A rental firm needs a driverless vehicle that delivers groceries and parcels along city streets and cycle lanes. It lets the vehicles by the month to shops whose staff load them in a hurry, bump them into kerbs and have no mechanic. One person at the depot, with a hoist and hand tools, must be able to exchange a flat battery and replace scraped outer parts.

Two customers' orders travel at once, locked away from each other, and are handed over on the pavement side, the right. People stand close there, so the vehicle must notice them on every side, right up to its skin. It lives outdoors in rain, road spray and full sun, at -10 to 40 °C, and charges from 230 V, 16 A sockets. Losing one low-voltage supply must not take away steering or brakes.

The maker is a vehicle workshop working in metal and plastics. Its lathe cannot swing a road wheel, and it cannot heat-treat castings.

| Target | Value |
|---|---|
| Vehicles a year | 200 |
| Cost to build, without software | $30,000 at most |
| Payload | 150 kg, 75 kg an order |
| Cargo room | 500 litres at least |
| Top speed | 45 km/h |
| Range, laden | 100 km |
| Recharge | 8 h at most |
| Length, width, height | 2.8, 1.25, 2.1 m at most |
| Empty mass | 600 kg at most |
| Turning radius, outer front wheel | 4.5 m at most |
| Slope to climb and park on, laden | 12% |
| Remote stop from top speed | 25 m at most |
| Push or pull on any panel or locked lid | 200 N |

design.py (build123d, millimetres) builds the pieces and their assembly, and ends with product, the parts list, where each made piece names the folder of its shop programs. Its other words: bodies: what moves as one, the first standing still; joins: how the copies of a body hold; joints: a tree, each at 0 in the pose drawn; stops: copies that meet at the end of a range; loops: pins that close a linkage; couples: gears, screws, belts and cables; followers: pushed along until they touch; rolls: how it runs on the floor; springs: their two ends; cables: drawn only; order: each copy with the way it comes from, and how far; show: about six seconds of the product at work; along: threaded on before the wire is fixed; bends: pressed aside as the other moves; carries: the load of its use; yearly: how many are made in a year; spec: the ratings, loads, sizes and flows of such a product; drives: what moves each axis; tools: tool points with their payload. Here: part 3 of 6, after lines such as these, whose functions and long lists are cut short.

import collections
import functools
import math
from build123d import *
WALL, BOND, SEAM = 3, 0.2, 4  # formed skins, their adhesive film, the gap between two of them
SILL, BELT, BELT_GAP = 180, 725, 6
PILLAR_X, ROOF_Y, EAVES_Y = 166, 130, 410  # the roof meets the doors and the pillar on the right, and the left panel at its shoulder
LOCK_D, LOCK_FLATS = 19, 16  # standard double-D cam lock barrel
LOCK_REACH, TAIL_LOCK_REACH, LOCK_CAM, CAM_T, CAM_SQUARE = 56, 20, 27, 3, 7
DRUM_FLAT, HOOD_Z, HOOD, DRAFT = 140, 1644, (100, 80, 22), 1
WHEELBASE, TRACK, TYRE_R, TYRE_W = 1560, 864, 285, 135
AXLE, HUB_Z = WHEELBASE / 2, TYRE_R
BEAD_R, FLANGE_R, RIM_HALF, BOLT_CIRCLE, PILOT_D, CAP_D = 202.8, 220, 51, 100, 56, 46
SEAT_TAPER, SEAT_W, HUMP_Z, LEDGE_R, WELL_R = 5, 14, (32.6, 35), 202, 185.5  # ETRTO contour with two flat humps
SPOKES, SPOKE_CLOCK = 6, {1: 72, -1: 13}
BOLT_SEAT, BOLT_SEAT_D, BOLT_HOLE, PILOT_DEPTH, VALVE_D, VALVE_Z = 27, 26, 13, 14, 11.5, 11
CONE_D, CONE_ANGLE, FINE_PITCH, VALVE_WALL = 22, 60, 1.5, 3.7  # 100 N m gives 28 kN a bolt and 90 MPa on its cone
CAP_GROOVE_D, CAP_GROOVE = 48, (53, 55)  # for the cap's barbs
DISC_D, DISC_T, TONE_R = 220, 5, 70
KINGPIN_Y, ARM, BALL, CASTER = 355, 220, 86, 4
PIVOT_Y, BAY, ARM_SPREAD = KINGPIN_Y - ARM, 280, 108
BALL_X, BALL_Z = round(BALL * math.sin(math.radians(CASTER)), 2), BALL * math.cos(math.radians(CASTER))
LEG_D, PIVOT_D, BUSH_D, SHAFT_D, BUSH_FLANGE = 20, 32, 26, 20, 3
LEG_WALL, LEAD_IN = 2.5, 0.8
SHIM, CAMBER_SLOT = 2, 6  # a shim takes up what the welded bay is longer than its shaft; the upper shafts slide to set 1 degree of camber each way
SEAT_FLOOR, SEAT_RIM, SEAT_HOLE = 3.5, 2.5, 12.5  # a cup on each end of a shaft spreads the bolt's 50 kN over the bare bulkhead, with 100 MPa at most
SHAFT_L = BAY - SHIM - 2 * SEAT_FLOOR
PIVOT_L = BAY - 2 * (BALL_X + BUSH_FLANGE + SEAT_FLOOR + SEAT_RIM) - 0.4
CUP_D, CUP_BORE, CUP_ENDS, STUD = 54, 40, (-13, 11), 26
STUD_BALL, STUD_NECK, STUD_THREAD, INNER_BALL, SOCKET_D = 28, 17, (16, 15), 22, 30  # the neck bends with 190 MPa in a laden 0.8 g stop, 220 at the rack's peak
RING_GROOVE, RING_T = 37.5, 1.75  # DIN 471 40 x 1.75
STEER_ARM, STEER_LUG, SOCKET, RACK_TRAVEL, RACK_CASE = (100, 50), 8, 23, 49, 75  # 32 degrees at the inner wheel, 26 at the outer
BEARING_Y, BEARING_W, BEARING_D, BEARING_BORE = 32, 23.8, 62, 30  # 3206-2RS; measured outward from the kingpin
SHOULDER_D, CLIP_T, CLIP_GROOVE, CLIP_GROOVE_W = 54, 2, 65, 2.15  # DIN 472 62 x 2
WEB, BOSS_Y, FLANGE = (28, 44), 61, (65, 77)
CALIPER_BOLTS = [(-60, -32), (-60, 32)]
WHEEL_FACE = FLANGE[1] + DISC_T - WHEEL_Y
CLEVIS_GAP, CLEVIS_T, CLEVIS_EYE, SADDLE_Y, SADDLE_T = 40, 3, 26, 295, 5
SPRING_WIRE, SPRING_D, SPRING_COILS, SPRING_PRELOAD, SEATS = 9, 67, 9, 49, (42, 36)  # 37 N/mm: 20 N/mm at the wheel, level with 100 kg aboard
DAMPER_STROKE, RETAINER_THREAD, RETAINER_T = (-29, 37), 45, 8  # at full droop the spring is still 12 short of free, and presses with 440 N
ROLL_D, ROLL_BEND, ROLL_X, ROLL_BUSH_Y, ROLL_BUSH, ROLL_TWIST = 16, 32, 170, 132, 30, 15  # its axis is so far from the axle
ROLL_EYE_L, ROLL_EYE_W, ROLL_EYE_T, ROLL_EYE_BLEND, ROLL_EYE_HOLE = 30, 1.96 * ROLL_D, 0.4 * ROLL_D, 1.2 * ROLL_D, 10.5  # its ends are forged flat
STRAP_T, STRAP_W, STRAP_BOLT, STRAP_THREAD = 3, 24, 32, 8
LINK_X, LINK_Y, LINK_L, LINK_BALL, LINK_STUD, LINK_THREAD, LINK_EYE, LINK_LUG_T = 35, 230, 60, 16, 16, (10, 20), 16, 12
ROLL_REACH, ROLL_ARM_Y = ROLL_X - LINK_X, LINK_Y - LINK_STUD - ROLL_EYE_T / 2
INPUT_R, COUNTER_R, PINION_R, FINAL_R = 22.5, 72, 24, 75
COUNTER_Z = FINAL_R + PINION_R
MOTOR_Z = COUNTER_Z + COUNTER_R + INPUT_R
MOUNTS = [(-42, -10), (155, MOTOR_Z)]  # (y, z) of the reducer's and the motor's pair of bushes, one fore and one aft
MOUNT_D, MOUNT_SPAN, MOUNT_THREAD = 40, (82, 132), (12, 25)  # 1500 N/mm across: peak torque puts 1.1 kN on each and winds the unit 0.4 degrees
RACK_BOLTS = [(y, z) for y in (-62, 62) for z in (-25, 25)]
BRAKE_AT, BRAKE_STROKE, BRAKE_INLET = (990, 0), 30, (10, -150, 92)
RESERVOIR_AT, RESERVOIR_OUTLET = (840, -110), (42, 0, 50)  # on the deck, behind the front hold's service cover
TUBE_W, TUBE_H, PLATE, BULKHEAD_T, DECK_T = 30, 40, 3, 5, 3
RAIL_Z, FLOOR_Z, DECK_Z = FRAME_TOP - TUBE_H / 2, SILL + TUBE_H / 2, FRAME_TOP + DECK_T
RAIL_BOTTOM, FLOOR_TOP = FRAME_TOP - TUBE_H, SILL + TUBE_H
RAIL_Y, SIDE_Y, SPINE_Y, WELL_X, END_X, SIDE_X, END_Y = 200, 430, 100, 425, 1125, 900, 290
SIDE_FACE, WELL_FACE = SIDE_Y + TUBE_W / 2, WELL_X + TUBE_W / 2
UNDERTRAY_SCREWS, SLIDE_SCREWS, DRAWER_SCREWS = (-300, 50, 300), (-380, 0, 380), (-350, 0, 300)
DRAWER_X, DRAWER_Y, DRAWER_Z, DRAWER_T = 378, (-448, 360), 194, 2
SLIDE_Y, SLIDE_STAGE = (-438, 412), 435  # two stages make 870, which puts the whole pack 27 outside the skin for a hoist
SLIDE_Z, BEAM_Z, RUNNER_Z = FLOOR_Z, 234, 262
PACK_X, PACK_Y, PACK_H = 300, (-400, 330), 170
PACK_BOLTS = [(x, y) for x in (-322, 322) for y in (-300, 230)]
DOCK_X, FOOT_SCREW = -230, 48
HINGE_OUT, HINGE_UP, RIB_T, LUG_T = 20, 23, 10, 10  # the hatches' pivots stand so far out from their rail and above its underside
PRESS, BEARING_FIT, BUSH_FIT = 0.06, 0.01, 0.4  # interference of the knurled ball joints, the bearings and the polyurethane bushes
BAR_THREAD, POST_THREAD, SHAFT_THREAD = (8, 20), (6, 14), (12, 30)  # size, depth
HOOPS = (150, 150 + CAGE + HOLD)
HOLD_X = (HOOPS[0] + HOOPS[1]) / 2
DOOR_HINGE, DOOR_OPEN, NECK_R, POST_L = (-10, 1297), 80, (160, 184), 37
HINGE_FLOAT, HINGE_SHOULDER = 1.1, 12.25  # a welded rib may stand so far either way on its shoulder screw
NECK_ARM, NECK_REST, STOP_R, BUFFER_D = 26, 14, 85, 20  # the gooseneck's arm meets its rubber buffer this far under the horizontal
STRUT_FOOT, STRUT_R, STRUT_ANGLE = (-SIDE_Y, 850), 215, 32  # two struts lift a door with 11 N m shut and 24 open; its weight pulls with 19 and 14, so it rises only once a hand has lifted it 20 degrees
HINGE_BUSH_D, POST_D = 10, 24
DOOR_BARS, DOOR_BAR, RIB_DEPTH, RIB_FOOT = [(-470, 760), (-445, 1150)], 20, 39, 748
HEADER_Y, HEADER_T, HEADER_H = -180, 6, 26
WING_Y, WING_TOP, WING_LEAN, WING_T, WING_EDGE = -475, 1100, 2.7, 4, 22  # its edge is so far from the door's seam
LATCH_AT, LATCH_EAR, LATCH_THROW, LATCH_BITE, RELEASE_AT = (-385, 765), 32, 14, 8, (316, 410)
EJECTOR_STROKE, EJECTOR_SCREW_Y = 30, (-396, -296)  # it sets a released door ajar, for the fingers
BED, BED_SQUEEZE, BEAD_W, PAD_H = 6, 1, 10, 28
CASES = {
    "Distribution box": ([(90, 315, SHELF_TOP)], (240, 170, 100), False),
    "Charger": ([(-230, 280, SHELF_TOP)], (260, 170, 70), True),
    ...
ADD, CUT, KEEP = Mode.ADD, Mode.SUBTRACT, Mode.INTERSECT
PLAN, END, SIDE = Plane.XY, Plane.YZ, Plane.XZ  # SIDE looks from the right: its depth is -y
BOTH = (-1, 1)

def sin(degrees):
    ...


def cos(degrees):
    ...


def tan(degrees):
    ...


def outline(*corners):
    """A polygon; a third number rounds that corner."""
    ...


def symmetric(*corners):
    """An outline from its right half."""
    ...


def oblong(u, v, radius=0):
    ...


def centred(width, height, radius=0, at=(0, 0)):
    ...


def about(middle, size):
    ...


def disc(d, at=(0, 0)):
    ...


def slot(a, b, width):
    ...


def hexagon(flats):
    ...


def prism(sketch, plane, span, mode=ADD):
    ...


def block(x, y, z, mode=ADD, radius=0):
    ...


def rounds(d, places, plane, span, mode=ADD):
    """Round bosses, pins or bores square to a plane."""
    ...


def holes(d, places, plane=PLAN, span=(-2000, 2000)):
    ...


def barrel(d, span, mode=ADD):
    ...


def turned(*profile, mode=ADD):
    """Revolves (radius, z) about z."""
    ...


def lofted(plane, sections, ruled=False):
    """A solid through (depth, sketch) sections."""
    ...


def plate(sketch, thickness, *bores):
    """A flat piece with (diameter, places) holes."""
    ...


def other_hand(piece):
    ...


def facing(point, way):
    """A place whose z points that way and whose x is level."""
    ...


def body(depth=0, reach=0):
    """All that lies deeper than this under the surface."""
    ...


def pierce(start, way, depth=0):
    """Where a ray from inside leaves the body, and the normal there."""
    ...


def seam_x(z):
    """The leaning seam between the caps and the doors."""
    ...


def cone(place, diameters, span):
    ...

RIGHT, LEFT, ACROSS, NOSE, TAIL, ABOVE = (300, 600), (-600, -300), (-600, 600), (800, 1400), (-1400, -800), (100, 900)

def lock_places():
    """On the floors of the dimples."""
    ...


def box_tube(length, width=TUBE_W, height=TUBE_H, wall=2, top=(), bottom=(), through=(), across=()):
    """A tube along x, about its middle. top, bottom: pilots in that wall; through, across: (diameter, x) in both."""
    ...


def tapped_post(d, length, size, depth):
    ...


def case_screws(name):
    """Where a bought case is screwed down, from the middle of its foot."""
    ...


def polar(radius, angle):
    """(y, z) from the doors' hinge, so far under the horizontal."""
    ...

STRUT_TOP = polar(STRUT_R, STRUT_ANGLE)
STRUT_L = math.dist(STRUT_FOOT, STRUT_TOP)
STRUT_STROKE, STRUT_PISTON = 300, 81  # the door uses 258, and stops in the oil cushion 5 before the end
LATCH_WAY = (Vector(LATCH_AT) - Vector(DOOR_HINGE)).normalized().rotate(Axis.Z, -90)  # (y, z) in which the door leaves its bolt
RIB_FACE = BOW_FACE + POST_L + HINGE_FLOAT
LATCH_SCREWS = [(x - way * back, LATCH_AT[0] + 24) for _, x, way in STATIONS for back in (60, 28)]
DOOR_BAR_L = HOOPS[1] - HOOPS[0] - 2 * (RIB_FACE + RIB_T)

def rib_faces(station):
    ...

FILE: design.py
def rib_line(station, depth):
    """(y, z) so far inside the door's skin, from its foot to its top."""
    points = []
    for angle in (0, 14, 28, 39, 47, 53, 57, 60, 63, 66, 69, 73, 77, 81, 86, 90):
        hits = [pierce((x, -ROOF_Y - 22, RIB_FOOT), (0, -cos(angle), sin(angle)), WALL) for x in rib_faces(station)]
        point, normal = min(hits, key=lambda hit: hit[0].Z - hit[0].Y)
        points.append(Vector(point.Y, point.Z) - Vector(normal.Y, normal.Z).normalized() * depth)
    return points


def band(outer, inner):
    """What lies between two curves."""
    with BuildSketch() as sketch:
        with BuildLine():
            Spline(*outer)
            Spline(*inner)
            Line(outer[0], inner[0])
            Line(outer[-1], inner[-1])
        make_face()
    return sketch.sketch


def door_rib(station):
    """Stiffens the door, takes a latch's bolt in its ear, and runs on into the gooseneck."""
    outer = rib_line(station, BED)
    with BuildSketch() as sketch:
        add(band(outer, rib_line(station, RIB_DEPTH)))
        add(disc(2 * NECK_R[0], DOOR_HINGE), mode=CUT)
        rise = outer[-2].Y - 9 - DOOR_HINGE[1]
        sector = outline(DOOR_HINGE, (DOOR_HINGE[0] - 100, DOOR_HINGE[1] + rise), (DOOR_HINGE[0] - 400, DOOR_HINGE[1] + rise), polar(400, DOOR_OPEN + NECK_REST))
        add((disc(2 * NECK_R[1], DOOR_HINGE) - disc(2 * NECK_R[0], DOOR_HINGE)) & sector)
        add(slot(DOOR_HINGE, polar(sum(NECK_R) / 2, DOOR_OPEN + NECK_REST), NECK_ARM))
        add(slot(polar(NECK_R[1], STRUT_ANGLE), STRUT_TOP, NECK_ARM))
        add(slot(LATCH_AT, (-462, LATCH_AT[1]), LATCH_EAR))
        add(disc(13, Vector(LATCH_AT) + LATCH_WAY * 1.3), mode=CUT)  # the door may be pushed 2.8 past the bolt
    return plate(sketch.sketch, RIB_T, (HINGE_BUSH_D, [DOOR_HINGE]), (6, [STRUT_TOP]))


def make_front_latch_rib():
    return door_rib(0)


def make_front_door_rib():
    return door_rib(1)


def make_rear_latch_rib():
    return door_rib(2)


def make_rear_door_rib():
    return door_rib(3)


def make_door_bar():
    return box_tube(DOOR_BAR_L, DOOR_BAR, DOOR_BAR)


def header_line(end, depth):
    """(x, z) so far under the door's top edge, from rib to rib."""
    along = [end * (HOLD_X + k * DOOR_BAR_L / 6) for k in range(-3, 4)]
    return [(x, pierce((x, HEADER_Y, BELT), (0, 0, 1), WALL)[0].Z - depth) for x in along]


def door_header(end):
    """Holds the door's top edge down on its seal."""
    with BuildPart() as part:
        prism(band(header_line(end, BED + 1), header_line(end, BED + 1 + HEADER_H)), PLAN, (0, HEADER_T))
    return part.part


def make_front_door_header():
    return door_header(1)


def make_rear_door_header():
    return door_header(-1)


WING = Plane((0, WING_Y, RIB_FOOT), x_dir=(1, 0, 0), z_dir=(0, -cos(WING_LEAN), sin(WING_LEAN)))


def wing_outline(end=1, inset=0):
    root, height = HOOPS[1] - RIB_FACE, WING_TOP - RIB_FOOT
    foot, top = (seam_x(z) - WING_EDGE - inset for z in (RIB_FOOT + inset, WING_TOP))
    return outline(*[(end * root, inset), (end * foot, inset, 6), (end * top, height), (end * root, height)][::end])


def make_door_wing():
    """Welded to the outer rib, it backs the skin from there out to the seal."""
    return plate(wing_outline(), WING_T)


def door_bead(end):
    """The adhesive between a door's skin and its ribs, bars, header and wing."""
    with BuildPart() as part:
        for station in (1 - end, 2 - end):
            prism(band(rib_line(station, -5), rib_line(station, BED)), END, rib_faces(station))
        for y, z in DOOR_BARS:
            block(about(end * HOLD_X, DOOR_BAR_L), (-520, y - DOOR_BAR / 2), about(z, BEAD_W))
        prism(band(header_line(end, -5), header_line(end, BED + 1)), SIDE, about(-HEADER_Y, HEADER_T))
        prism(wing_outline(end) - wing_outline(end, BEAD_W), WING, (0, 30))
        add(body(WALL), mode=KEEP, clean=False)
    return part.part


def make_front_door_bead():
    return door_bead(1)


def make_rear_door_bead():
    return door_bead(-1)


# ======== Wheels: z points outward, from the wheel's middle plane ========

WHEEL_INSIDE = [(176.5, 31), (177.5, -2, 10), (194.5, -25, 10), (199, -RIM_HALF - 7, 5)]
SEAT_END = (BEAD_R - SEAT_W * tan(SEAT_TAPER), RIM_HALF - SEAT_W)
BEAD_SEAT = ((FLANGE_R, RIM_HALF + 3), (FLANGE_R - 4, RIM_HALF), (BEAD_R, RIM_HALF), SEAT_END, (SEAT_END[0], HUMP_Z[1]), (BEAD_R, HUMP_Z[1]), (BEAD_R, HUMP_Z[0]), (LEDGE_R, 30))  # flange, taper, hump
CONE_DEPTH = (CONE_D - BOLT_HOLE) / 2 / tan(CONE_ANGLE / 2)
VALVE_FACE = WELL_R - VALVE_WALL


def rim_bed(seat):
    """From the inner flange through the well to the outer flange."""
    return [*[(r, -z, *radius) for r, z, *radius in seat], (LEDGE_R, -20, 10), (WELL_R, 0, 6), (WELL_R, 21, 5), (LEDGE_R, 27, 3), *seat[::-1]]


def valve_pocket():
    """Thins the well to the wall that a snap-in valve grips"""
    return lofted(PLAN, [(VALVE_Z + rise, oblong((170, VALVE_FACE - rise * tan(DRAFT)), about(0, 19 - rise / 10), 2)) for rise in (-24, 10)], ruled=True)


def wheel_bolts():
    return [(BOLT_CIRCLE / 2 * cos(a), BOLT_CIRCLE / 2 * sin(a)) for a in (60, 180, 300)]


@functools.cache
def wheel_casting(seat=BEAD_SEAT):
    def section(root, crest, top):
        return symmetric((root / 2 + 0.6, 31), (root / 2, 44), (crest / 2, top))

    lip = RIM_HALF + 7
    spoke = lofted(SIDE, [(-20, section(30, 25, 65)), (-70, section(32, 24, 65)), (-207, section(60, 18, 56))], ruled=True)
    with BuildPart() as part:
        turned(*WHEEL_INSIDE, (FLANGE_R, -lip), (FLANGE_R, lip), (211, lip, 2), (208, lip - 3), (198, lip - 4, 3), (195, 38, 4))
        turned((0, WHEEL_FACE), (64, WHEEL_FACE), (68, 31), (66, 35), (36, 38, 4), (33, 66, 2), (0, 66))
        with PolarLocations(0, SPOKES):
            add(spoke)
        with Locations((0, 0, 27)):
            with PolarLocations(47, SPOKES, 90):
                Cone(11, 5, 50, mode=CUT)  # pockets under the spokes
        turned(*rim_bed(seat), (FLANGE_R + 10, 0), mode=CUT)
        add(valve_pocket(), mode=CUT)
    return part.part


def make_wheel():
    with BuildPart() as part:
        add(wheel_casting())
        barrel(PILOT_D, (0, WHEEL_FACE + PILOT_DEPTH), CUT)
        holes(CAP_D, [(0, 0)])
        barrel(CAP_GROOVE_D, CAP_GROOVE, CUT)
        holes(BOLT_HOLE, wheel_bolts())
        holes(BOLT_SEAT_D, wheel_bolts(), PLAN, (BOLT_SEAT, 80))
        add([cone(Pos(*at), (BOLT_HOLE, CONE_D), (BOLT_SEAT - CONE_DEPTH, BOLT_SEAT)) for at in wheel_bolts()], mode=CUT)
        holes(VALVE_D, [(0, VALVE_Z)], END, (170, 195))  # ETRTO 11.5 valve hole
    return part.part


def make_wheel_bolt():
    """The origin is at the mouth of the wheel's cone."""
    collar = CONE_D / 2 + 0.5
    with BuildPart() as part:
        turned((0, -40), (6, -40), (6, -CONE_DEPTH), (BOLT_HOLE / 2, -CONE_DEPTH), (collar, 0.5 / tan(CONE_ANGLE / 2)), (collar, 3), (0, 3))
        prism(hexagon(17), PLAN, (3, 15))
    return part.part


def make_wheel_cap():
    r, (low, high) = CAP_D / 2, CAP_GROOVE
    with BuildPart() as part:
        turned((0, 66), (r - 1.5, 66), (r - 1.5, low - 1), (r - 0.5, low - 1), (r + 0.6, high - 0.6), (r + 0.6, high - 0.1), (r, high - 0.1), (r, 66), (27, 66), (26, 68), (0, 69))
        with Locations((0, 0, 56)):
            with PolarLocations(r, 6):
                Box(8, 10, 20, mode=CUT)  # leaves six barbed fingers
    return part.part


def make_tyre_valve():
    with BuildPart() as part:
        for d, span in ((VALVE_D + 0.6, (164, WELL_R + 2)), (15, (VALVE_FACE - 3.5, VALVE_FACE)), (VALVE_D + 1.5, (WELL_R, WELL_R + 2))):  # neck, shoulder, bead
            rounds(d, [(0, VALVE_Z)], END, span)
        rounds(7.5, [(169, 0)], PLAN, (VALVE_Z, 44))
    return part.part


def make_tyre():
    half, tight = TYRE_W / 2, 0.6  # the steel-cored beads are tight on their seats
    outside = [(BEAD_R - 3 * tan(SEAT_TAPER) - tight, RIM_HALF - 3), (BEAD_R + 3, RIM_HALF), (FLANGE_R - 4, RIM_HALF), (FLANGE_R + 1, RIM_HALF + 3), (FLANGE_R + 2, 61), (246, half + 1, 40), (TYRE_R - 3, 61, 19)]
    inside = [(TYRE_R - 12, 54, 14), (246, half - 6, 30), (FLANGE_R + 3, 43), (SEAT_END[0] - tight, SEAT_END[1])]
    grooves = [p for z in (30, 10, -10, -30) for p in ((TYRE_R, z + 3), (TYRE_R - 5, z + 2), (TYRE_R - 5, z - 2), (TYRE_R, z - 3))]
    flip = lambda points: [(r, -z, *rest) for r, z, *rest in reversed(points)]
    with BuildPart() as part:
        turned(*outside, *grooves, *flip(outside), *flip(inside), *inside)
        with Locations((0, 0, -54), (0, 0, 54)):
            with PolarLocations(TYRE_R, 54):
                Box(13, 2.5, 32, mode=CUT)
    return part.part


# ======== Hubs, brakes and half shafts: z points outward, from the kingpin ========


def spline(crests=22, play=0):
    """ISO 14, 6 x 18 x 22: the hub's grooves are 22 H10, a shaft's crests 22 a11."""
    with BuildSketch() as sketch:
        with PolarLocations(0, 3, angular_range=180):
            Rectangle(crests, 5 - play)
        Circle((18 - play) / 2)
    return sketch.sketch


HUB_START, HUB_END, HUB_POCKET, HUB_FLANGE_D, HUB_SEAT = BEARING_Y + 0.5, FLANGE[1] + 15, 40, 124, BEARING_BORE + BEARING_FIT

HUB_PROFILE = [(BEARING_BORE / 2 - 1, HUB_START), (HUB_SEAT / 2, HUB_START + 1), (HUB_SEAT / 2, BEARING_Y + BEARING_W), (19, BEARING_Y + BEARING_W), (19, FLANGE[0] - 3), (22, FLANGE[0]), (HUB_FLANGE_D / 2, FLANGE[0]),
               (HUB_FLANGE_D / 2, FLANGE[1]), (PILOT_D / 2 - 0.05, FLANGE[1]), (PILOT_D / 2 - 0.05, HUB_END - 1), (PILOT_D / 2 - 1.05, HUB_END)]


def make_hub():
    with BuildPart() as part:
        turned((0, HUB_START), *HUB_PROFILE, (HUB_POCKET / 2, HUB_END), (HUB_POCKET / 2, FLANGE[1]), (0, FLANGE[1]))
        prism(spline(), PLAN, (0, 100), CUT)
        holes(12, wheel_bolts())
    return part.part


def make_hub_nut():
    """Its flange bears with 530 mm2 round the spline: 95 MPa at 50 kN."""
    with BuildPart() as part:
        turned((0, 0), (17.25, 0), (17.25, 2.4), (11, 5), (11, 18), (0, 18))
        prism(hexagon(24), PLAN, (0, 16))
        holes(16, [(0, 0)])
    return part.part


def make_brake_disc():
    with BuildPart() as part:
        barrel(DISC_D, (0, DISC_T))
        holes(PILOT_D + 0.2, [(0, 0)])
        holes(BOLT_HOLE, wheel_bolts())
        holes(6, [(r * cos(20 * k + turn), r * sin(20 * k + turn)) for r, turn in ((88, 0), (100, 8)) for k in range(18)])
        with PolarLocations(TONE_R, 36):  # the teeth that the speed pickup counts
            Box(9, 5, 3 * DISC_T, mode=CUT)
    return part.part


def annulus(outside, bore, span):
    with BuildPart() as part:
        barrel(outside, span)
        holes(bore, [(0, 0)])
    return part.part


def make_bearing_outer_ring():
    with BuildPart() as part:
        add(annulus(BEARING_D, 40.1, (BEARING_Y, BEARING_Y + BEARING_W)))
        barrel(46.1, about(BEARING_Y + BEARING_W / 2, 12.1), CUT)
    return part.part


def make_bearing_inner_ring():
    with BuildPart() as part:
        barrel(40, (BEARING_Y, BEARING_Y + BEARING_W))
        barrel(46, about(BEARING_Y + BEARING_W / 2, 12))
        holes(BEARING_BORE, [(0, 0)])
    return part.part


def make_circlip():
    with BuildPart() as part:
        add(annulus(CLIP_GROOVE - 0.1, 56, (BEARING_Y + BEARING_W, BEARING_Y + BEARING_W + CLIP_T)))
        block((0, 40), (-7, 7), (0, 100), CUT)
    return part.part


def stub_end():
    """Shoulder, spline and M16 thread, which clamp hub and bearing."""
    barrel(39, (24, BEARING_Y))
    prism(spline(21.65, play=0.08), PLAN, (BEARING_Y, FLANGE[1] - 3))
    barrel(16, (FLANGE[1] - 3, FLANGE[1] + 23))


def make_stub_axle():
    with BuildPart() as part:
        stub_end()
    return part.part


def bell():
    Sphere(31)
    block((-40, 40), (-40, 40), (-40, -13), CUT)
    Sphere(23.05, mode=CUT)
    holes(10.1, [(0, 0)], END, (-28, 28))


def make_outer_joint_bell():
    with BuildPart() as part:
        bell()
        stub_end()
    return part.part


def make_inner_joint_bell():
    with BuildPart() as part:
        bell()
        barrel(34, (24, BEARING_Y))
        prism(spline(), PLAN, (BEARING_Y, BEARING_Y + 40))
    return part.part


def make_joint_cage():
    with BuildPart() as part:
        Sphere(23)
        block((-40, 40), (-40, 40), (-7, 7), KEEP)
        rounds(10, [(0, 0)], END, (-27.9, 27.9))
        Sphere(15.05, mode=CUT)
        holes(10.1, [(0, 0)], SIDE, (-21, 21))
    return part.part


def make_half_shaft():
    with BuildPart() as part:
        barrel(20, (-ARM, 0))
        with Locations((0, 0, 0), (0, 0, -ARM)):
            Sphere(15)
        rounds(10, [(0, 0), (0, -ARM)], SIDE, (-20.9, 20.9))
    return part.part


def make_joint_boot():
    folds = [(31.5, -4), (31.5, -16), (27, -25), (22, -29), (25, -36), (17, -42), (20, -49), (10, -56), (10, -66)]
    with BuildPart() as part:
        turned(*folds, *[(r + 2.5, z) for r, z in reversed(folds)])
    return part.part


# ======== Uprights: y points outward, z along the kingpin; turned over, one serves either side ========


@functools.cache
def upright_casting():
    lug, (arm_x, arm_y) = BALL - STUD, STEER_ARM
    half = [(arm_x + 16, STEER_LUG), (arm_x - 15, STEER_LUG), (arm_x - 18, 17, 4), (55, 28, 20), (20, lug, 4), (-20, lug, 4), (-74, 44, 12)]
    with BuildPart() as part:
        prism(outline(*half, *[(x, -z, *r) for x, z, *r in reversed(half)]), SIDE, (-WEB[1], -WEB[0]))
        rounds(78, [(0, 0)], SIDE, (-BOSS_Y, -WEB[0]))
        for way in BOTH:
            prism(symmetric((16, -16, 15), (16, WEB[0])), PLAN, (way * (lug - 16), way * lug))
        prism(outline((arm_x - 21, WEB[1]), (arm_x + 16, WEB[1]), (arm_x + 16, arm_y + 16, 15), (arm_x - 16, arm_y + 16, 15)), PLAN, (-STEER_LUG, STEER_LUG))
    return part.part


def make_upright():
    with BuildPart() as part:
        add(upright_casting())
        holes(SHOULDER_D, [(0, 0)], SIDE)
        holes(BEARING_D - BEARING_FIT, [(0, 0)], SIDE, (-BOSS_Y, -BEARING_Y))
        add(cone(Rot(-90, 0, 0), (BEARING_D - BEARING_FIT, BEARING_D + 2 * LEAD_IN), (BOSS_Y - LEAD_IN, BOSS_Y)), mode=CUT)
        holes(CLIP_GROOVE, [(0, 0)], SIDE, (-BEARING_Y - BEARING_W - CLIP_GROOVE_W, -BEARING_Y - BEARING_W))
        holes(10.5, CALIPER_BOLTS, SIDE)
        holes(12, [(TONE_R, 0)], SIDE)
        holes(STUD_THREAD[0], [(0, 0), STEER_ARM])
    return part.part


def make_caliper():
    inner, outer = FLANGE[1] - 0.3, FLANGE[1] + DISC_T + 0.3
    with BuildPart() as part:
        prism(outline((-80, -38, 8), (-80, 38, 8), (-116, 50, 12), (-130, 0, 90), (-116, -50, 12)), SIDE, (-100, -58))
        rounds(40, [(-98, 0)], SIDE, (-104, -WEB[1] + 10))
        prism(oblong((-95, -48), (-44, 44), 11), SIDE, (-60, -WEB[1]))
        holes(DISC_D + 5, [(0, 0)], SIDE, (-outer, -inner))
        block((-140, -114), (inner - 8, outer + 8), (-18, 18), CUT)
        holes(10, CALIPER_BOLTS, SIDE)
    return part.part


def make_parking_caliper():
    """Its smaller piston leaves the rear axle 30% of the braking."""
    with BuildPart() as part:
        add(make_caliper())
        prism(slot((-100, 0), (-112, 0), 44), SIDE, (-WEB[1] + 10, 20))
    return part.part


def make_speed_pickup():
    with BuildPart() as part:
        barrel(12, (WEB[0], FLANGE[1] - 1))
        prism(hexagon(17), PLAN, (WEB[0] - 8, WEB[0]))
    return part.part


# ======== Wishbones, ball joints, tie rods and dampers ========

LEG_ANGLE, LEG_L = math.degrees(math.atan2(ARM_SPREAD, ARM)), math.hypot(ARM_SPREAD, ARM)


def make_wishbone_leg():
    """Along x from the ball's centre; coped for the cup and for the pivot tube."""
    with BuildPart() as part:
        prism(disc(LEG_D) - disc(LEG_D - 2 * LEG_WALL), END, (0, LEG_L))
        holes(CUP_D, [(0, 0)])
        holes(PIVOT_D, [(0, 0)], Plane((LEG_L, 0, 0), z_dir=(sin(LEG_ANGLE), cos(LEG_ANGLE), 0)), (-60, 60))
    return part.part


def make_pivot_tube():
    return annulus(PIVOT_D, BUSH_D, about(0, PIVOT_L))


def make_pivot_bush():
    with BuildPart() as part:
        turned((0, -30), (BUSH_D / 2 - LEAD_IN, -30), ((BUSH_D + BUSH_FIT) / 2, -27), ((BUSH_D + BUSH_FIT) / 2, 0), (0, 0))
        barrel(PIVOT_D, (0, BUSH_FLANGE))
        holes(SHAFT_D + 0.1, [(0, 0)])
    return part.part


def make_pivot_shaft():
    with BuildPart() as part:
        add(Pos(0, 0, SHAFT_L / 2) * tapped_post(SHAFT_D, SHAFT_L / 2, *SHAFT_THREAD))
        mirror(about=PLAN)
        chamfer(part.edges().filter_by(GeomType.CIRCLE).group_by(SortBy.RADIUS)[-1], LEAD_IN / 2)
    return part.part


def make_pivot_seat():
    """z runs from its rim toward the wishbone."""
    back, recess = -SEAT_RIM - SEAT_FLOOR, SHAFT_D / 2 + 0.05
    with BuildPart() as part:
        turned((SEAT_HOLE / 2, back), (PIVOT_D / 2, back), (PIVOT_D / 2, 0), (recess, 0), (recess, -SEAT_RIM, 0.4), (SEAT_HOLE / 2, -SEAT_RIM))
    return part.part


def make_caster_spacer():
    return annulus(PIVOT_D, SHAFT_D + 0.2, (0, 2 * BALL_X - SHIM))


def make_pivot_shim():
    return plate(disc(PIVOT_D) - slot((0, 0), (0, -PIVOT_D), 13), SHIM)


def make_ball_cup():
    low, high = CUP_ENDS
    with BuildPart() as part:
        turned((CUP_BORE / 2, low), (CUP_D / 2, low), (CUP_D / 2, high), (CUP_BORE / 2 + LEAD_IN, high), (CUP_BORE / 2, high - LEAD_IN))
    return part.part


def make_saddle():
    reach = KINGPIN_Y - SADDLE_Y
    return plate(symmetric(*[((reach - y) * tan(LEG_ANGLE) + 6, y, 3) for y in (-24, 22)]), SADDLE_T)


def ball_seat(d, way=1):
    """The socket for a ball, with a mouth in which its stud tilts 17 degrees."""
    Sphere(d / 2 + 0.05, mode=CUT)
    turned((0, 0), (0.38 * d, way * 0.2 * d), (0.6 * d, way * 0.7 * d), (0, way * 0.7 * d), mode=CUT)


def make_ball_joint_housing():
    """Its flange takes the wheel's load, and a snap ring the rebound."""
    (low, high), r = CUP_ENDS, (CUP_BORE + PRESS) / 2
    groove = [(r - 0.1, low - RING_T - 0.1), (RING_GROOVE / 2, low - RING_T - 0.1), (RING_GROOVE / 2, low), (r, low)]
    with BuildPart() as part:
        turned((0, low - 4.5), (r - 1, low - 4.5), (r - 0.1, low - 3.5), *groove, (r, high), (r + 2, high), (r + 2, 13), (r - 1, 15), (0, 15))
        ball_seat(STUD_BALL)
    return part.part


def make_snap_ring():
    with BuildPart() as part:
        add(annulus(CUP_BORE + 7, RING_GROOVE, (CUP_ENDS[0] - RING_T, CUP_ENDS[0])))
        block((0, 30), (-3, 3), (-30, 0), CUT)
    return part.part


def ball_stud(ball_d, neck, flats, shoulder, size, length):
    with BuildPart() as part:
        Sphere(ball_d / 2)
        barrel(neck, (0, shoulder - 5))
        prism(hexagon(flats), PLAN, (shoulder - 5, shoulder))
        barrel(size, (shoulder, shoulder + length))
        fillet(part.edges().filter_by(GeomType.CIRCLE).filter_by_position(Axis.Z, shoulder - 5.1, shoulder - 4.9), (flats - neck) / 3)
    return part.part


def make_ball_stud():
    return ball_stud(STUD_BALL, STUD_NECK, 24, STUD, *STUD_THREAD)


def make_tie_rod():
    """From the outer ball's centre along -y to the inner ball."""
    with BuildPart() as part:
        turned((0, 18), (20, 18, 6), (20, -9), (0, -9))
        rounds(16, [(0, 0)], SIDE, (12, 70))
        prism(hexagon(19), SIDE, (70, 78))
        rounds(12, [(0, 0)], SIDE, (78, ARM))
        with Locations((0, -ARM, 0)):
            Sphere(INNER_BALL / 2)
        ball_seat(STUD_BALL, -1)
    return part.part


def make_tie_rod_socket():
    with BuildPart() as part:
        turned((0, -SOCKET - 12), (6, -SOCKET - 12), (6, -SOCKET), (SOCKET_D / 2, -SOCKET), (SOCKET_D / 2, 5), (0, 5))
        ball_seat(INNER_BALL)
    return part.part


def make_roll_bar():
    """Along y; its arms reach along x, and their flat eyes take the drop links."""
    eye = about(ROLL_REACH, ROLL_EYE_L)
    neck = eye[0] - ROLL_EYE_BLEND
    with BuildPart() as part:
        with BuildLine() as path:
            FilletPolyline((neck, -ROLL_ARM_Y), (0, -ROLL_ARM_Y), (0, ROLL_ARM_Y), (neck, ROLL_ARM_Y), radius=ROLL_BEND)
        sweep(END.offset(neck) * disc(ROLL_D, (-ROLL_ARM_Y, 0)), path.wire())
        for side in BOTH:
            flat = centred(ROLL_EYE_T, ROLL_EYE_W, at=(side * ROLL_ARM_Y, 0))
            add(lofted(END, [(neck, disc(ROLL_D, (side * ROLL_ARM_Y, 0))), (eye[0], flat)], ruled=True))
            prism(flat, END, eye)
        holes(ROLL_EYE_HOLE, [(ROLL_REACH, 0)], SIDE)
    return part.part


ROLL_STANDOFF = ROLL_X - BAY / 2 - BULKHEAD_T


def saddle_section(grow=0):
    """Of the bar's bush: x points at the bulkhead."""
    return disc(ROLL_BUSH + 2 * grow) + oblong((0, ROLL_STANDOFF), about(0, ROLL_BUSH + 2 * grow))


def make_roll_bar_bush():
    """Slid along the bar and bonded to it; its lips lie on either side of the strap."""
    with BuildPart() as part:
        prism(saddle_section(STRAP_T) - disc(ROLL_D + 0.1), SIDE, about(0, ROLL_BUSH))
        prism(saddle_section(STRAP_T + 1) - saddle_section(), SIDE, about(0, STRAP_W), CUT)
    return part.part


def make_roll_bar_strap():
    feet = oblong((ROLL_STANDOFF - STRAP_T, ROLL_STANDOFF), about(0, 2 * STRAP_BOLT + 22))
    with BuildPart() as part:
        prism(saddle_section(STRAP_T) + feet - saddle_section(-BUSH_FIT), SIDE, about(0, STRAP_W))
        holes(9, [(0, way * STRAP_BOLT) for way in BOTH], END)
    return part.part


def make_link_lug():
    """Stands across both legs of a lower wishbone; with a hole for either hand."""
    half = (KINGPIN_Y - LINK_Y + LINK_STUD + LINK_LUG_T) * tan(LEG_ANGLE) + 6
    return plate(symmetric((half, 0), (half, 8), (LINK_X + 8, LINK_EYE + 14, 10)), LINK_LUG_T, (LINK_THREAD[0], [(way * LINK_X, LINK_EYE) for way in BOTH]))


def make_drop_link():
    """Along x from its lower ball; both studs point along z."""
    with BuildPart() as eye:
        turned((0, -11), (12, -11, 5), (12, 5), (0, 5))
        rounds(10, [(0, -2)], END, (9, LINK_L / 2))
        ball_seat(LINK_BALL)
        mirror(about=END.offset(LINK_L / 2))
    return eye.part


def make_drop_link_stud():
    return ball_stud(LINK_BALL, 9, 14, LINK_STUD, *LINK_THREAD)


DAMPER_FOOT = (SADDLE_Y, HUB_Z + BALL_Z + LEG_D / 2 + SADDLE_T + CLEVIS_EYE)
DAMPER_HEAD = (RAIL_Y, RAIL_BOTTOM - CLEVIS_EYE)
DAMPER_L = math.dist(DAMPER_FOOT, DAMPER_HEAD)
SPRING_L = DAMPER_L - sum(SEATS)
PISTON = (84, 96)


def damper_eye(z):
    rounds(26, [(0, z)], END, (-12, 12))
    rounds(16, [(0, z)], END, about(0, CLEVIS_GAP - 0.3))
    holes(10.1, [(0, z)], END)


def make_damper_body():
    with BuildPart() as part:
        turned((0, 8), (9, 8), (9, 22), (19, 28), (19, SEATS[0] - 5), (35, SEATS[0] - 5), (35, SEATS[0]), (23.5, SEATS[0]), (23.5, SEATS[0] + 6), (19, SEATS[0] + 8), (19, 148), (0, 148))
        damper_eye(0)
        barrel(30.1, (PISTON[0] + DAMPER_STROKE[0], PISTON[1] + DAMPER_STROKE[1]), CUT)
        barrel(12.1, (100, 150), CUT)
    return part.part


def make_damper_rod():
    seat, collar = DAMPER_L - SEATS[1], RETAINER_THREAD / 2
    with BuildPart() as part:
        turned((0, PISTON[0]), (15, PISTON[0]), (15, PISTON[1]), (6, PISTON[1]), (6, 148 - DAMPER_STROKE[0]), (14, 148 - DAMPER_STROKE[0]), (18, seat - 6), (23.5, seat - 6), (23.5, seat), (collar, seat), (collar, seat + RETAINER_T), (9, seat + RETAINER_T + 3), (9, DAMPER_L - 8), (0, DAMPER_L - 8))
        damper_eye(DAMPER_L)
    return part.part


def make_spring_retainer():
    return plate(disc(70) & centred(66, 70), RETAINER_T, (RETAINER_THREAD, [(0, 0)]))


def make_spring():
    return annulus(SPRING_D, SPRING_D - 2 * SPRING_WIRE, (0, SPRING_L))


# ======== Bought drive unit, about the rear axle; gears are drawn at their pitch circles ========

FIRST_STAGE, SECOND_STAGE, CASE_SPAN, MOTOR_SPAN, MOTOR_BRAKE_SPAN = (48, 66), (18, 42), (5, 80), (-168, 5), (80, 140)  # depths on SIDE
OUTPUT_END = PIVOT_Y - BEARING_Y


def mount_cups(at):
    for way in BOTH:
        rounds(MOUNT_D + 12, [at], END, (way * 55, way * MOUNT_SPAN[1]))
        holes(MOUNT_D, [at], END, (way * MOUNT_SPAN[0], way * BAY))


def make_reducer_case():
    with BuildPart() as part:
        prism(slot((0, 0), (0, COUNTER_Z), 168) + disc(150, (0, MOTOR_Z)), SIDE, CASE_SPAN)
        rounds(108, [(0, 0)], SIDE, (-58, 5))
        rounds(64, [(0, 0)], SIDE, (-80, -58))
        rounds(18, [(a * 86, z) for a in BOTH for z in (30, 75)] + [(a * 56, -66) for a in BOTH] + [(a * 55, MOTOR_Z + 55) for a in BOTH], SIDE, (25, 60))
        mount_cups(MOUNTS[0])
        prism(slot((0, 0), (0, COUNTER_Z), 156) + disc(70, (0, MOTOR_Z)), SIDE, (15, 69), CUT)
        holes(96, [(0, 0)], SIDE, (-48, 15))
        holes(44.1, [(0, 0)], SIDE)
        holes(25.1, [(0, COUNTER_Z)], SIDE, (7.9, 77.1))
        holes(25.1, [(0, MOTOR_Z)], SIDE)
    return part.part


def make_differential():
    with BuildPart() as part:
        rounds(2 * FINAL_R - 0.5, [(0, 0)], SIDE, SECOND_STAGE)
        rounds(90, [(0, 0)], SIDE, (-47.9, SECOND_STAGE[1] + 4))
        rounds(50, [(0, 0)], SIDE, (0, 68.9))
        rounds(44, [(0, 0)], SIDE, (-80, 80))
        holes(34.1, [(0, 0)], SIDE)
        for side in BOTH:
            holes(62, [(0, 0)], SIDE, (side * 13.9, side * 30.1))
    return part.part


def make_side_gear():
    with BuildPart() as part:
        turned((0, 14), (20, 14), (30, 24), (30, 30), (17, 30), (17, OUTPUT_END), (0, OUTPUT_END))
        prism(spline(), PLAN, (OUTPUT_END - 42, OUTPUT_END), CUT)
    return part.part


def make_countershaft():
    with BuildPart() as part:
        for d, span in ((25, (8, 77)), (2 * PINION_R - 0.5, SECOND_STAGE), (2 * COUNTER_R - 0.5, FIRST_STAGE)):
            rounds(d, [(0, COUNTER_Z)], SIDE, span)
    return part.part


def make_motor_rotor():
    with BuildPart() as part:
        for d, span in ((25, (-160, 110)), (2 * INPUT_R - 0.5, FIRST_STAGE), (88, (-120, -25)), (40, (-146, -138)), (124, (92, 104))):  # shaft, pinion, magnets, resolver, brake discs
            rounds(d, [(0, MOTOR_Z)], SIDE, span)
    return part.part


def make_motor_stator():
    with BuildSketch() as finned:
        with Locations((0, MOTOR_Z)):
            Circle(74)
            with PolarLocations(77, 28):
                Rectangle(12, 4)
    with BuildPart() as part:
        rounds(150, [(0, MOTOR_Z)], SIDE, MOTOR_SPAN)
        prism(finned.sketch, SIDE, (-135, -12))
        block((-40, 40), (50, 130), (MOTOR_Z + 65, MOTOR_Z + 100), radius=8)
        mount_cups(MOUNTS[1])
        holes(90, [(0, MOTOR_Z)], SIDE, (-148, -12))
        holes(25.1, [(0, MOTOR_Z)], SIDE, (-160.1, 10))
    return part.part


def make_motor_brake():
    """Springs clamp its discs whenever its coil is off: 320 N m at the axle, which holds it laden on a slope of 16%."""
    near, far = MOTOR_BRAKE_SPAN
    with BuildPart() as part:
        rounds(150, [(0, MOTOR_Z)], SIDE, MOTOR_BRAKE_SPAN)
        block((-15, 15), (5 - far, 30 - far), (MOTOR_Z + 70, MOTOR_Z + 88), radius=3)  # socket
        holes(128, [(0, MOTOR_Z)], SIDE, (near + 11.7, near + 24.3))
        holes(27, [(0, MOTOR_Z)], SIDE, (near, near + 32))
    return part.part


def make_drive_mount():
    """Rubber between two steel sleeves: the outer is pressed into its cup, the inner bolted to the bulkhead and captive if the rubber fails."""
    (low, high), r = MOUNT_SPAN, (MOUNT_D + PRESS) / 2
    with BuildPart() as part:
        turned((0, low + 4), (r - 2, low + 4), (r - 2, low), (r - LEAD_IN, low), (r, low + 2), (r, high), (r - 2, high), (r - 2, high - 2), (12, high - 2), (12, BAY / 2 - 1), (11, BAY / 2), (0, BAY / 2))
        barrel(MOUNT_THREAD[0], (BAY / 2 - MOUNT_THREAD[1], BAY / 2), CUT)
    return part.part


# ======== Bought steering rack and brake actuator ========

RACK_END = KINGPIN_Y + STEER_ARM[1] - ARM - SOCKET
RACK_NOSE = RACK_END - RACK_TRAVEL  # at full lock a tie rod's socket lands on the housing's nose
RACK_PINION = 8  # pitch radius


def rack_section(play=0):
    return disc(24 + play) & oblong((-9 - play / 2, 20), (-20, 20))


def make_rack_housing():
    foot, pinion = BAY / 2 - (tie_ball(1, 1).X - AXLE), (-9.5 - RACK_PINION, 0)
    with BuildPart() as part:
        rounds(42, [(0, 0)], SIDE, about(0, 2 * RACK_CASE - 20))
        rounds(32, [(0, 0)], SIDE, about(0, 2 * RACK_CASE))
        rounds(SOCKET_D, [(0, 0)], SIDE, about(0, 2 * RACK_NOSE))
        block((8, foot - 5), (-45, 45), (-13, 13))
        prism(centred(146, 72, 10), END, (foot - 14, foot))
        rounds(44, [pinion], PLAN, (-28, 60))
        rounds(104, [pinion], PLAN, (55, 95))  # worm stage
        rounds(54, [pinion], PLAN, (95, 118))  # angle sensor
        rounds(34, [(50, 75)], END, (-74, 22))
        rounds(76, [(50, 75)], END, (-190, -74))  # motor
        prism(rack_section(0.1), SIDE, ACROSS, CUT)
        holes(2 * RACK_PINION + 0.1, [pinion], PLAN, (-20.1, 110.1))
        holes(90, [pinion], PLAN, (64, 86))
        holes(2 * RACK_PINION + 5, [pinion], PLAN, (-10, 10))
        holes(8, RACK_BOLTS, END, (foot - 14, foot))
    return part.part


def make_rack_pinion():
    with BuildPart() as part:
        barrel(2 * RACK_PINION, (-20, 110))
        barrel(86, (66, 84))
    return part.part


def make_rack():
    with BuildPart() as part:
        prism(rack_section(), SIDE, (-RACK_END, RACK_END))
        for side in BOTH:
            holes(12, [(0, 0)], SIDE, (side * (RACK_END - 16), side * RACK_END))
    return part.part


def make_rack_bellows():
    """It folds up over the housing's nose; its cuff grips the tie rod's socket."""
    length = RACK_END - RACK_CASE
    folds = [(16, -8), (16, 2), *[(22 if k % 2 else 16, 2 + (length - 2) * k / 12) for k in range(1, 13)], (SOCKET_D / 2, length + 2), (SOCKET_D / 2, length + 10)]
    with BuildPart() as part:
        turned(*folds, *[(r + 1.5, z) for r, z in reversed(folds)])
    return part.part


def make_brake_actuator():
    """Motor and ball screw on the left, tandem master cylinder with its anti-lock valves and their pump on the right."""
    with BuildPart() as part:
        block((-42, 42), (-85, 60), (0, 4), radius=6)
        block((-30, 30), (0, 90), (4, 74), radius=4)
        rounds(62, [(0, 40)], SIDE, (-175, -90))
        block((-24, 24), (-62, -50), (4, 66))
        rounds(36, [(0, 40)], SIDE, (62, 175))
        block((-20, 32), (-168, -82), (8, 80), radius=3)
        rounds(56, [(-125, 44)], END, (32, 88))
        rounds(12, [BRAKE_INLET[:2]], PLAN, (80, BRAKE_INLET[2]))
        holes(16.1, [(0, 40)], SIDE, (-70, 70 + BRAKE_STROKE))
        holes(5.5, [(u, v) for u in (-34, 34) for v in (-75, -15)])
    return part.part


def make_brake_reservoir():
    reach, _, height = RESERVOIR_OUTLET
    with BuildPart() as part:
        rail_foot()
        block((-30, 30), (-13, 13), (3, 40))
        block((-38, 38), (-28, 28), (40, 115), radius=12)
        barrel(40, (115, 130))
        rounds(10, [(0, height)], SIDE, (28, reach))
    return part.part


def make_brake_plunger():
    with BuildPart() as part:
        rounds(16, [(0, 40)], SIDE, (-70, 70))
        prism(oblong((-12, 12), (4.1, 52), 3), SIDE, (4, 14))
    return part.part


# ======== Bought door and hatch fittings ========


def make_strut_tube():
    with BuildPart() as part:
        barrel(8, (6, 20))
        barrel(18, (20, STRUT_STROKE + 65))
        rounds(17, [(0, 0)], END, about(0, RIB_T - 0.2))
        holes(8.1, [(0, 0)], END)
        barrel(15.1, (34, 44 + STRUT_STROKE), CUT)
        barrel(8.1, (50, 500), CUT)
    return part.part


def make_strut_rod():
    with BuildPart() as part:
        barrel(15, (STRUT_PISTON - 10, STRUT_PISTON))
        barrel(8, (STRUT_PISTON, STRUT_L - 6))
        rounds(17, [(0, STRUT_L)], END, about(0, RIB_T - 0.2))
        holes(8.1, [(0, STRUT_L)], END)
    return part.part


def make_hinge_bush():
    return annulus(HINGE_BUSH_D + PRESS, 8.1, (0, RIB_T))


def make_door_buffer():
    return annulus(BUFFER_D, 8, (0, HINGE_SHOULDER))


EJECTOR_TIP = Vector(LATCH_AT) - LATCH_WAY * (LATCH_EAR / 2)
EJECTOR = Plane((0, EJECTOR_TIP.X, EJECTOR_TIP.Y), x_dir=(1, 0, 0), z_dir=(0, LATCH_WAY.X, LATCH_WAY.Y))  # where it touches the rib's ear


def make_ejector_case():
    # Its spring is sealed in, and left out
    front, back = EJECTOR_SCREW_Y
    with BuildPart() as part:
        block((-11, 11), (front - 9, back + 9), (DECK_Z, DECK_Z + 3), radius=4)
        prism(outline((front + 28, DECK_Z), (back - 20, DECK_Z), (back - 24, DECK_Z + 16), (front + 34, DECK_Z + 44)), END, (-4, 4))
        rounds(18, [(0, 0)], EJECTOR, (-EJECTOR_STROKE - 38, -6))
        holes(12.1, [(0, 0)], EJECTOR, (-EJECTOR_STROKE - 20, -12))
        holes(9.1, [(0, 0)], EJECTOR, (-12, 0))
        holes(5.5, [(0, y) for y in EJECTOR_SCREW_Y])
    return part.part


def make_ejector_plunger():
    with BuildPart() as part:
        rounds(9, [(0, 0)], EJECTOR, (-EJECTOR_STROKE - 12, 0))
        rounds(12, [(0, 0)], EJECTOR, (-EJECTOR_STROKE - 17, -EJECTOR_STROKE - 12))
    return part.part


LATCH_TIP = HOOPS[0] + RIB_FACE + LATCH_BITE


def make_latch_case():
    z = LATCH_AT[1] - DECK_Z
    with BuildPart() as part:
        block((82, 130), (-24, 32), (0, 3), radius=4)
        block((82, 134), (-15, 15), (3, z + 16), radius=3)
        rounds(22, [(0, z)], END, (134, 160))
        holes(10.1, [(0, z)], END, (100, 170))
        prism(centred(14.1, 14.1, at=(0, z)), END, (110 - LATCH_THROW, 120), CUT)
        for x, y in LATCH_SCREWS[:2]:  # the slots set the seal's squeeze
            prism(slot(*[(x, v) for v in about(y - LATCH_AT[0], 4)], 5.5), PLAN, (0, 3), CUT)
    return part.part


def make_mirrored_latch_case():
    return other_hand(make_latch_case())


def make_latch_bolt():
    """The closing door rides over its bevel."""
    z = LATCH_AT[1] - DECK_Z
    way = Vector(0, LATCH_WAY.X, LATCH_WAY.Y)
    with BuildPart() as part:
        rounds(10, [(0, z)], END, (115, LATCH_TIP))
        split(bisect_by=Plane(Vector(LATCH_TIP, 0, z) - way * 4.5, z_dir=way + (1, 0, 0)), keep=Keep.BOTTOM)
        prism(centred(14, 14, at=(0, z)), END, (110, 120))
    return part.part


def make_mirrored_latch_bolt():
    return other_hand(make_latch_bolt())


def make_release_pull():
    with BuildPart() as part:
        block((-30, 30), (-10, 10), (0, 4), radius=4)
        block((-13, 13), (-20, 10), (0, 30), radius=3)
        rounds(8, [(0, 20)], SIDE, (-26, -10))
        rounds(26, [(0, 20)], SIDE, (-34, -26))
        holes(5.5, [(a * 22, 0) for a in BOTH])
    return part.part


def lock_barrel(reach):
    """It goes in from the street up to its fixed head; its nut is behind the hatch."""
    with BuildPart() as part:
        prism(disc(LOCK_D) & centred(LOCK_FLATS, 2 * LOCK_D), PLAN, (-reach, 0))
        turned((0, 0), (13.5, 0), (13.5, 0.8), (10, 4), (0, 4))
        holes(12.1, [(0, 0)])
        barrel(15.1, (2, 4), CUT)
    return part.part


def lock_plug(reach):
    with BuildPart() as part:
        barrel(12, (-reach - 0.1, 3))
        barrel(15, (2.1, 4.5))
        prism(centred(CAM_SQUARE, CAM_SQUARE), PLAN, (-reach - CAM_T + 0.2, -reach))
        barrel(6, (-reach - 12, -reach))
        block((-1, 1), (-4, 4), (-3, 5), CUT)
    return part.part


def make_lock_barrel():
    return lock_barrel(LOCK_REACH)


def make_lock_plug():
    return lock_plug(LOCK_REACH)


def make_tail_lock_barrel():
    return lock_barrel(TAIL_LOCK_REACH)


def make_tail_lock_plug():
    return lock_plug(TAIL_LOCK_REACH)


def make_lock_cam():
    with BuildPart() as part:
        extrude(slot((0, 0), (0, LOCK_CAM), 18) - centred(CAM_SQUARE + 0.1, CAM_SQUARE + 0.1), CAM_T)
        add(cone(Pos(0, LOCK_CAM), (17.6, 2), (CAM_T, 2 * CAM_T)))  # this ramp draws the hatch in
    return part.part


def cam_places():
    """The side hatches' cams point up; the tail's, under the deck, points left."""
    return [place * Pos(0, 0, -reach - 0.1 - CAM_T) * Rot(0, 0, turn) for place, reach, turn in zip(lock_places(), (LOCK_REACH, LOCK_REACH, TAIL_LOCK_REACH), (0, 0, 90))]


def make_lock_ring():
    return plate(hexagon(22), 4, (LOCK_D, [(0, 0)]))


SLIDE_FACE, SLIDE_RAIL = WELL_X - TUBE_W / 2, 14
SLIDE_X = (SLIDE_FACE + DRAWER_X) / 2
SLIDE_STOP = (SLIDE_Y[1] - SLIDE_Y[0]) / 2 - 12  # from the beam's middle
SLIDE_BEAM = Pos(SLIDE_X, sum(SLIDE_Y) / 2, BEAM_Z)


def beam_section(play=0):
    # The balls in its races are left out
    return centred(24 + play, 36 + play) - [centred(10 - play, 12, at=(0, way * (18 + play / 2))) for way in BOTH]


def make_slide_beam():
    """The middle member; a stop pin at each end runs in a closed groove of channel or runner."""
    with BuildPart() as part:
        prism(beam_section(), SIDE, about(0, SLIDE_Y[1] - SLIDE_Y[0]))
        for way in BOTH:
            rounds(8, [(way * SLIDE_STOP, 0)], END, (0, way * 14))
    return part.part


def slide_race(way):
    """Cuts the beam's way, and the groove for its stop pin on that side."""
    prism(beam_section(0.1), Plane(SLIDE_BEAM * SIDE.location), ACROSS, CUT)
    prism(slot((way * SLIDE_STOP, 0), (way * (SLIDE_STOP - SLIDE_STAGE), 0), 8.1), Plane(SLIDE_BEAM * END.location), (0, way * 14.2), CUT)


def make_slide_channel():
    """Of the front slide."""
    with BuildPart() as part:
        block((SLIDE_FACE - SLIDE_RAIL, SLIDE_FACE), SLIDE_Y, (SLIDE_Z - 9, BEAM_Z + 24))
        slide_race(1)
        holes(6, [(y, SLIDE_Z) for y in SLIDE_SCREWS], END)
    return part.part


def make_slide_runner():
    with BuildPart() as part:
        block((DRAWER_X, DRAWER_X + SLIDE_RAIL), SLIDE_Y, (BEAM_Z - 24, RUNNER_Z + 9))
        slide_race(-1)
        holes(6, [(y, RUNNER_Z) for y in DRAWER_SCREWS], END)
    return part.part


def make_mirrored_slide_channel():
    return other_hand(make_slide_channel())


def make_mirrored_slide_runner():
    return other_hand(make_slide_runner())


# ======== Electrics ========

PACK_Z = DRAWER_Z + DRAWER_T
DOCK_Z = PACK_Z + 80
INLET_Y = SIDE_FACE + PLATE
DOCK_FACE, GUIDE_PINS = Plane(facing((DOCK_X, PACK_Y[1], DOCK_Z), (0, -1, 0))), [(-45, 0), (45, 0)]

def make_traction_battery():
    # 23 LFP cells of 125 Ah with their heating mats and management board in a sealed case
    with BuildPart() as part:
        block((-PACK_X, PACK_X), PACK_Y, (PACK_Z, PACK_Z + PACK_H - 4), radius=20)
        block((-PACK_X - 6, PACK_X + 6), (PACK_Y[0] - 6, PACK_Y[1] + 6), (PACK_Z + PACK_H - 30, PACK_Z + PACK_H - 24), radius=24)
        for y in range(PACK_Y[0] + 65, PACK_Y[1], 120):
            block((-PACK_X + 40, PACK_X - 40), about(y, 60), (PACK_Z + 100, PACK_Z + PACK_H), radius=15)
        for x, y in PACK_BOLTS:
            block(about(x, 50), about(y, 80), (PACK_Z, PACK_Z + 6), radius=6)
        holes(9, PACK_BOLTS)
        for y in about(sum(PACK_Y) / 2, 330):  # four lifting eyes
            prism(centred(2 * PACK_X + 90, 50, 15, (0, PACK_Z + 110)) - [disc(22, (way * (PACK_X + 22), PACK_Z + 110)) for way in BOTH], SIDE, about(-y, 8))
        add(lofted(DOCK_FACE, [(depth, centred(61 + flare, 31 + flare)) for depth, flare in ((0, 4), (2, 0), (21, 0))], ruled=True), mode=CUT)
        holes(10.2, GUIDE_PINS, DOCK_FACE, (0, 36))
    return part.part


def rail_foot():
    """The foot of a unit that stands on a chassis tube."""
    block(about(0, 2 * FOOT_SCREW + 18), about(0, 26), (0, 3), radius=5)
    holes(5.5, [(a * FOOT_SCREW, 0) for a in BOTH])


def make_battery_dock():
    """Two pointed pins draw its floating head into line before the contacts meet."""
    z, tip = DOCK_Z - FLOOR_TOP, PACK_Y[1] - SIDE_Y
    with BuildPart() as part:
        rail_foot()
        block((-38, 38), (-13, 13), (3, z + 25))
        block((-38, 38), (tip + 2, 0), (z - 25, z + 25))
        block((-55, 55), (tip + 2, tip + 16), (z - 20, z + 20))
        block((-30, 30), (tip - 20, 0), about(z, 30))
        chamfer(part.faces().sort_by(Axis.Y)[0].edges(), 2)
        rounds(10, [(x, z) for x, _ in GUIDE_PINS], SIDE, (-tip - 2, 32 - tip))
        chamfer(part.edges().group_by(Axis.Y)[0], 4)
    return part.part


def make_radar():
    with BuildPart() as part:
        rail_foot()
        prism(oblong((-38, 38), (2, 92), 6), SIDE, (-12, 12))
    return part.part


def make_stop_button():
    with BuildPart() as part:
        rail_foot()
        block((-34, 34), (-45, 5), (3, 71), radius=5)
        rounds(22, [(0, 38)], SIDE, (-18, -5))
        rounds(40, [(0, 38)], SIDE, (-28, -18))
    return part.part


def socket_span(name):
    """The plug strip along a case's left edge."""
    length, width, height = CASES[name][1]
    return about(0, 0.7 * length), (width / 2 - 26, width / 2 - 6), (height - 1, height + 12)


def case(name):
    _, (length, width, height), fins = CASES[name]
    with BuildPart() as part:
        block(about(0, length), about(0, width), (0, height), radius=6)
        for u, v in case_screws(name):
            block(about(u, 18), about(v, 18), (0, 4))
        holes(5.5, case_screws(name))
        if fins:
            with Locations((0, -18, height)):
                with GridLocations(12, 0, int(length / 12) - 1, 1):
                    Box(8, width - 28, 28, mode=CUT)
        block(*socket_span(name), radius=3)
    return part.part


def make_distribution_box():
    length, width, height = CASES["Distribution box"][1]
    with BuildPart() as part:
        add(case("Distribution box"))
        prism(centred(length - 24, height - 16, 6, (0, height / 2)), SIDE, (0, width / 2 + 4))  # the lid over fuses and contactors
    return part.part


def make_charger():
    return case("Charger")


def make_converter():
    return case("Converter")


def make_fuse_box():
    length, width, height = CASES["Fuse box"][1]
    with BuildPart() as part:
        add(case("Fuse box"))
        block(about(0, length - 10), (4 - width / 2, 5), (height, height + 8), radius=4)  # the lid
    return part.part


def make_main_switch():
    height = CASES["Main switch"][1][2]
    with BuildPart() as part:
        add(case("Main switch"))
        rounds(44, [(0, -13)], PLAN, (height, height + 6))
        block((-5, 5), (-33, 7), (height, height + 24), radius=4)
    return part.part


def make_stop_relay():
    return case("Stop relay")


def make_computer():
    return case("Computer")


def make_vehicle_controller():
    return case("Vehicle controller")


def make_navigation_unit():
    return case("Navigation unit")


def make_modem():
    return case("Modem")


def make_sonar_controller():
    return case("Sonar controller")
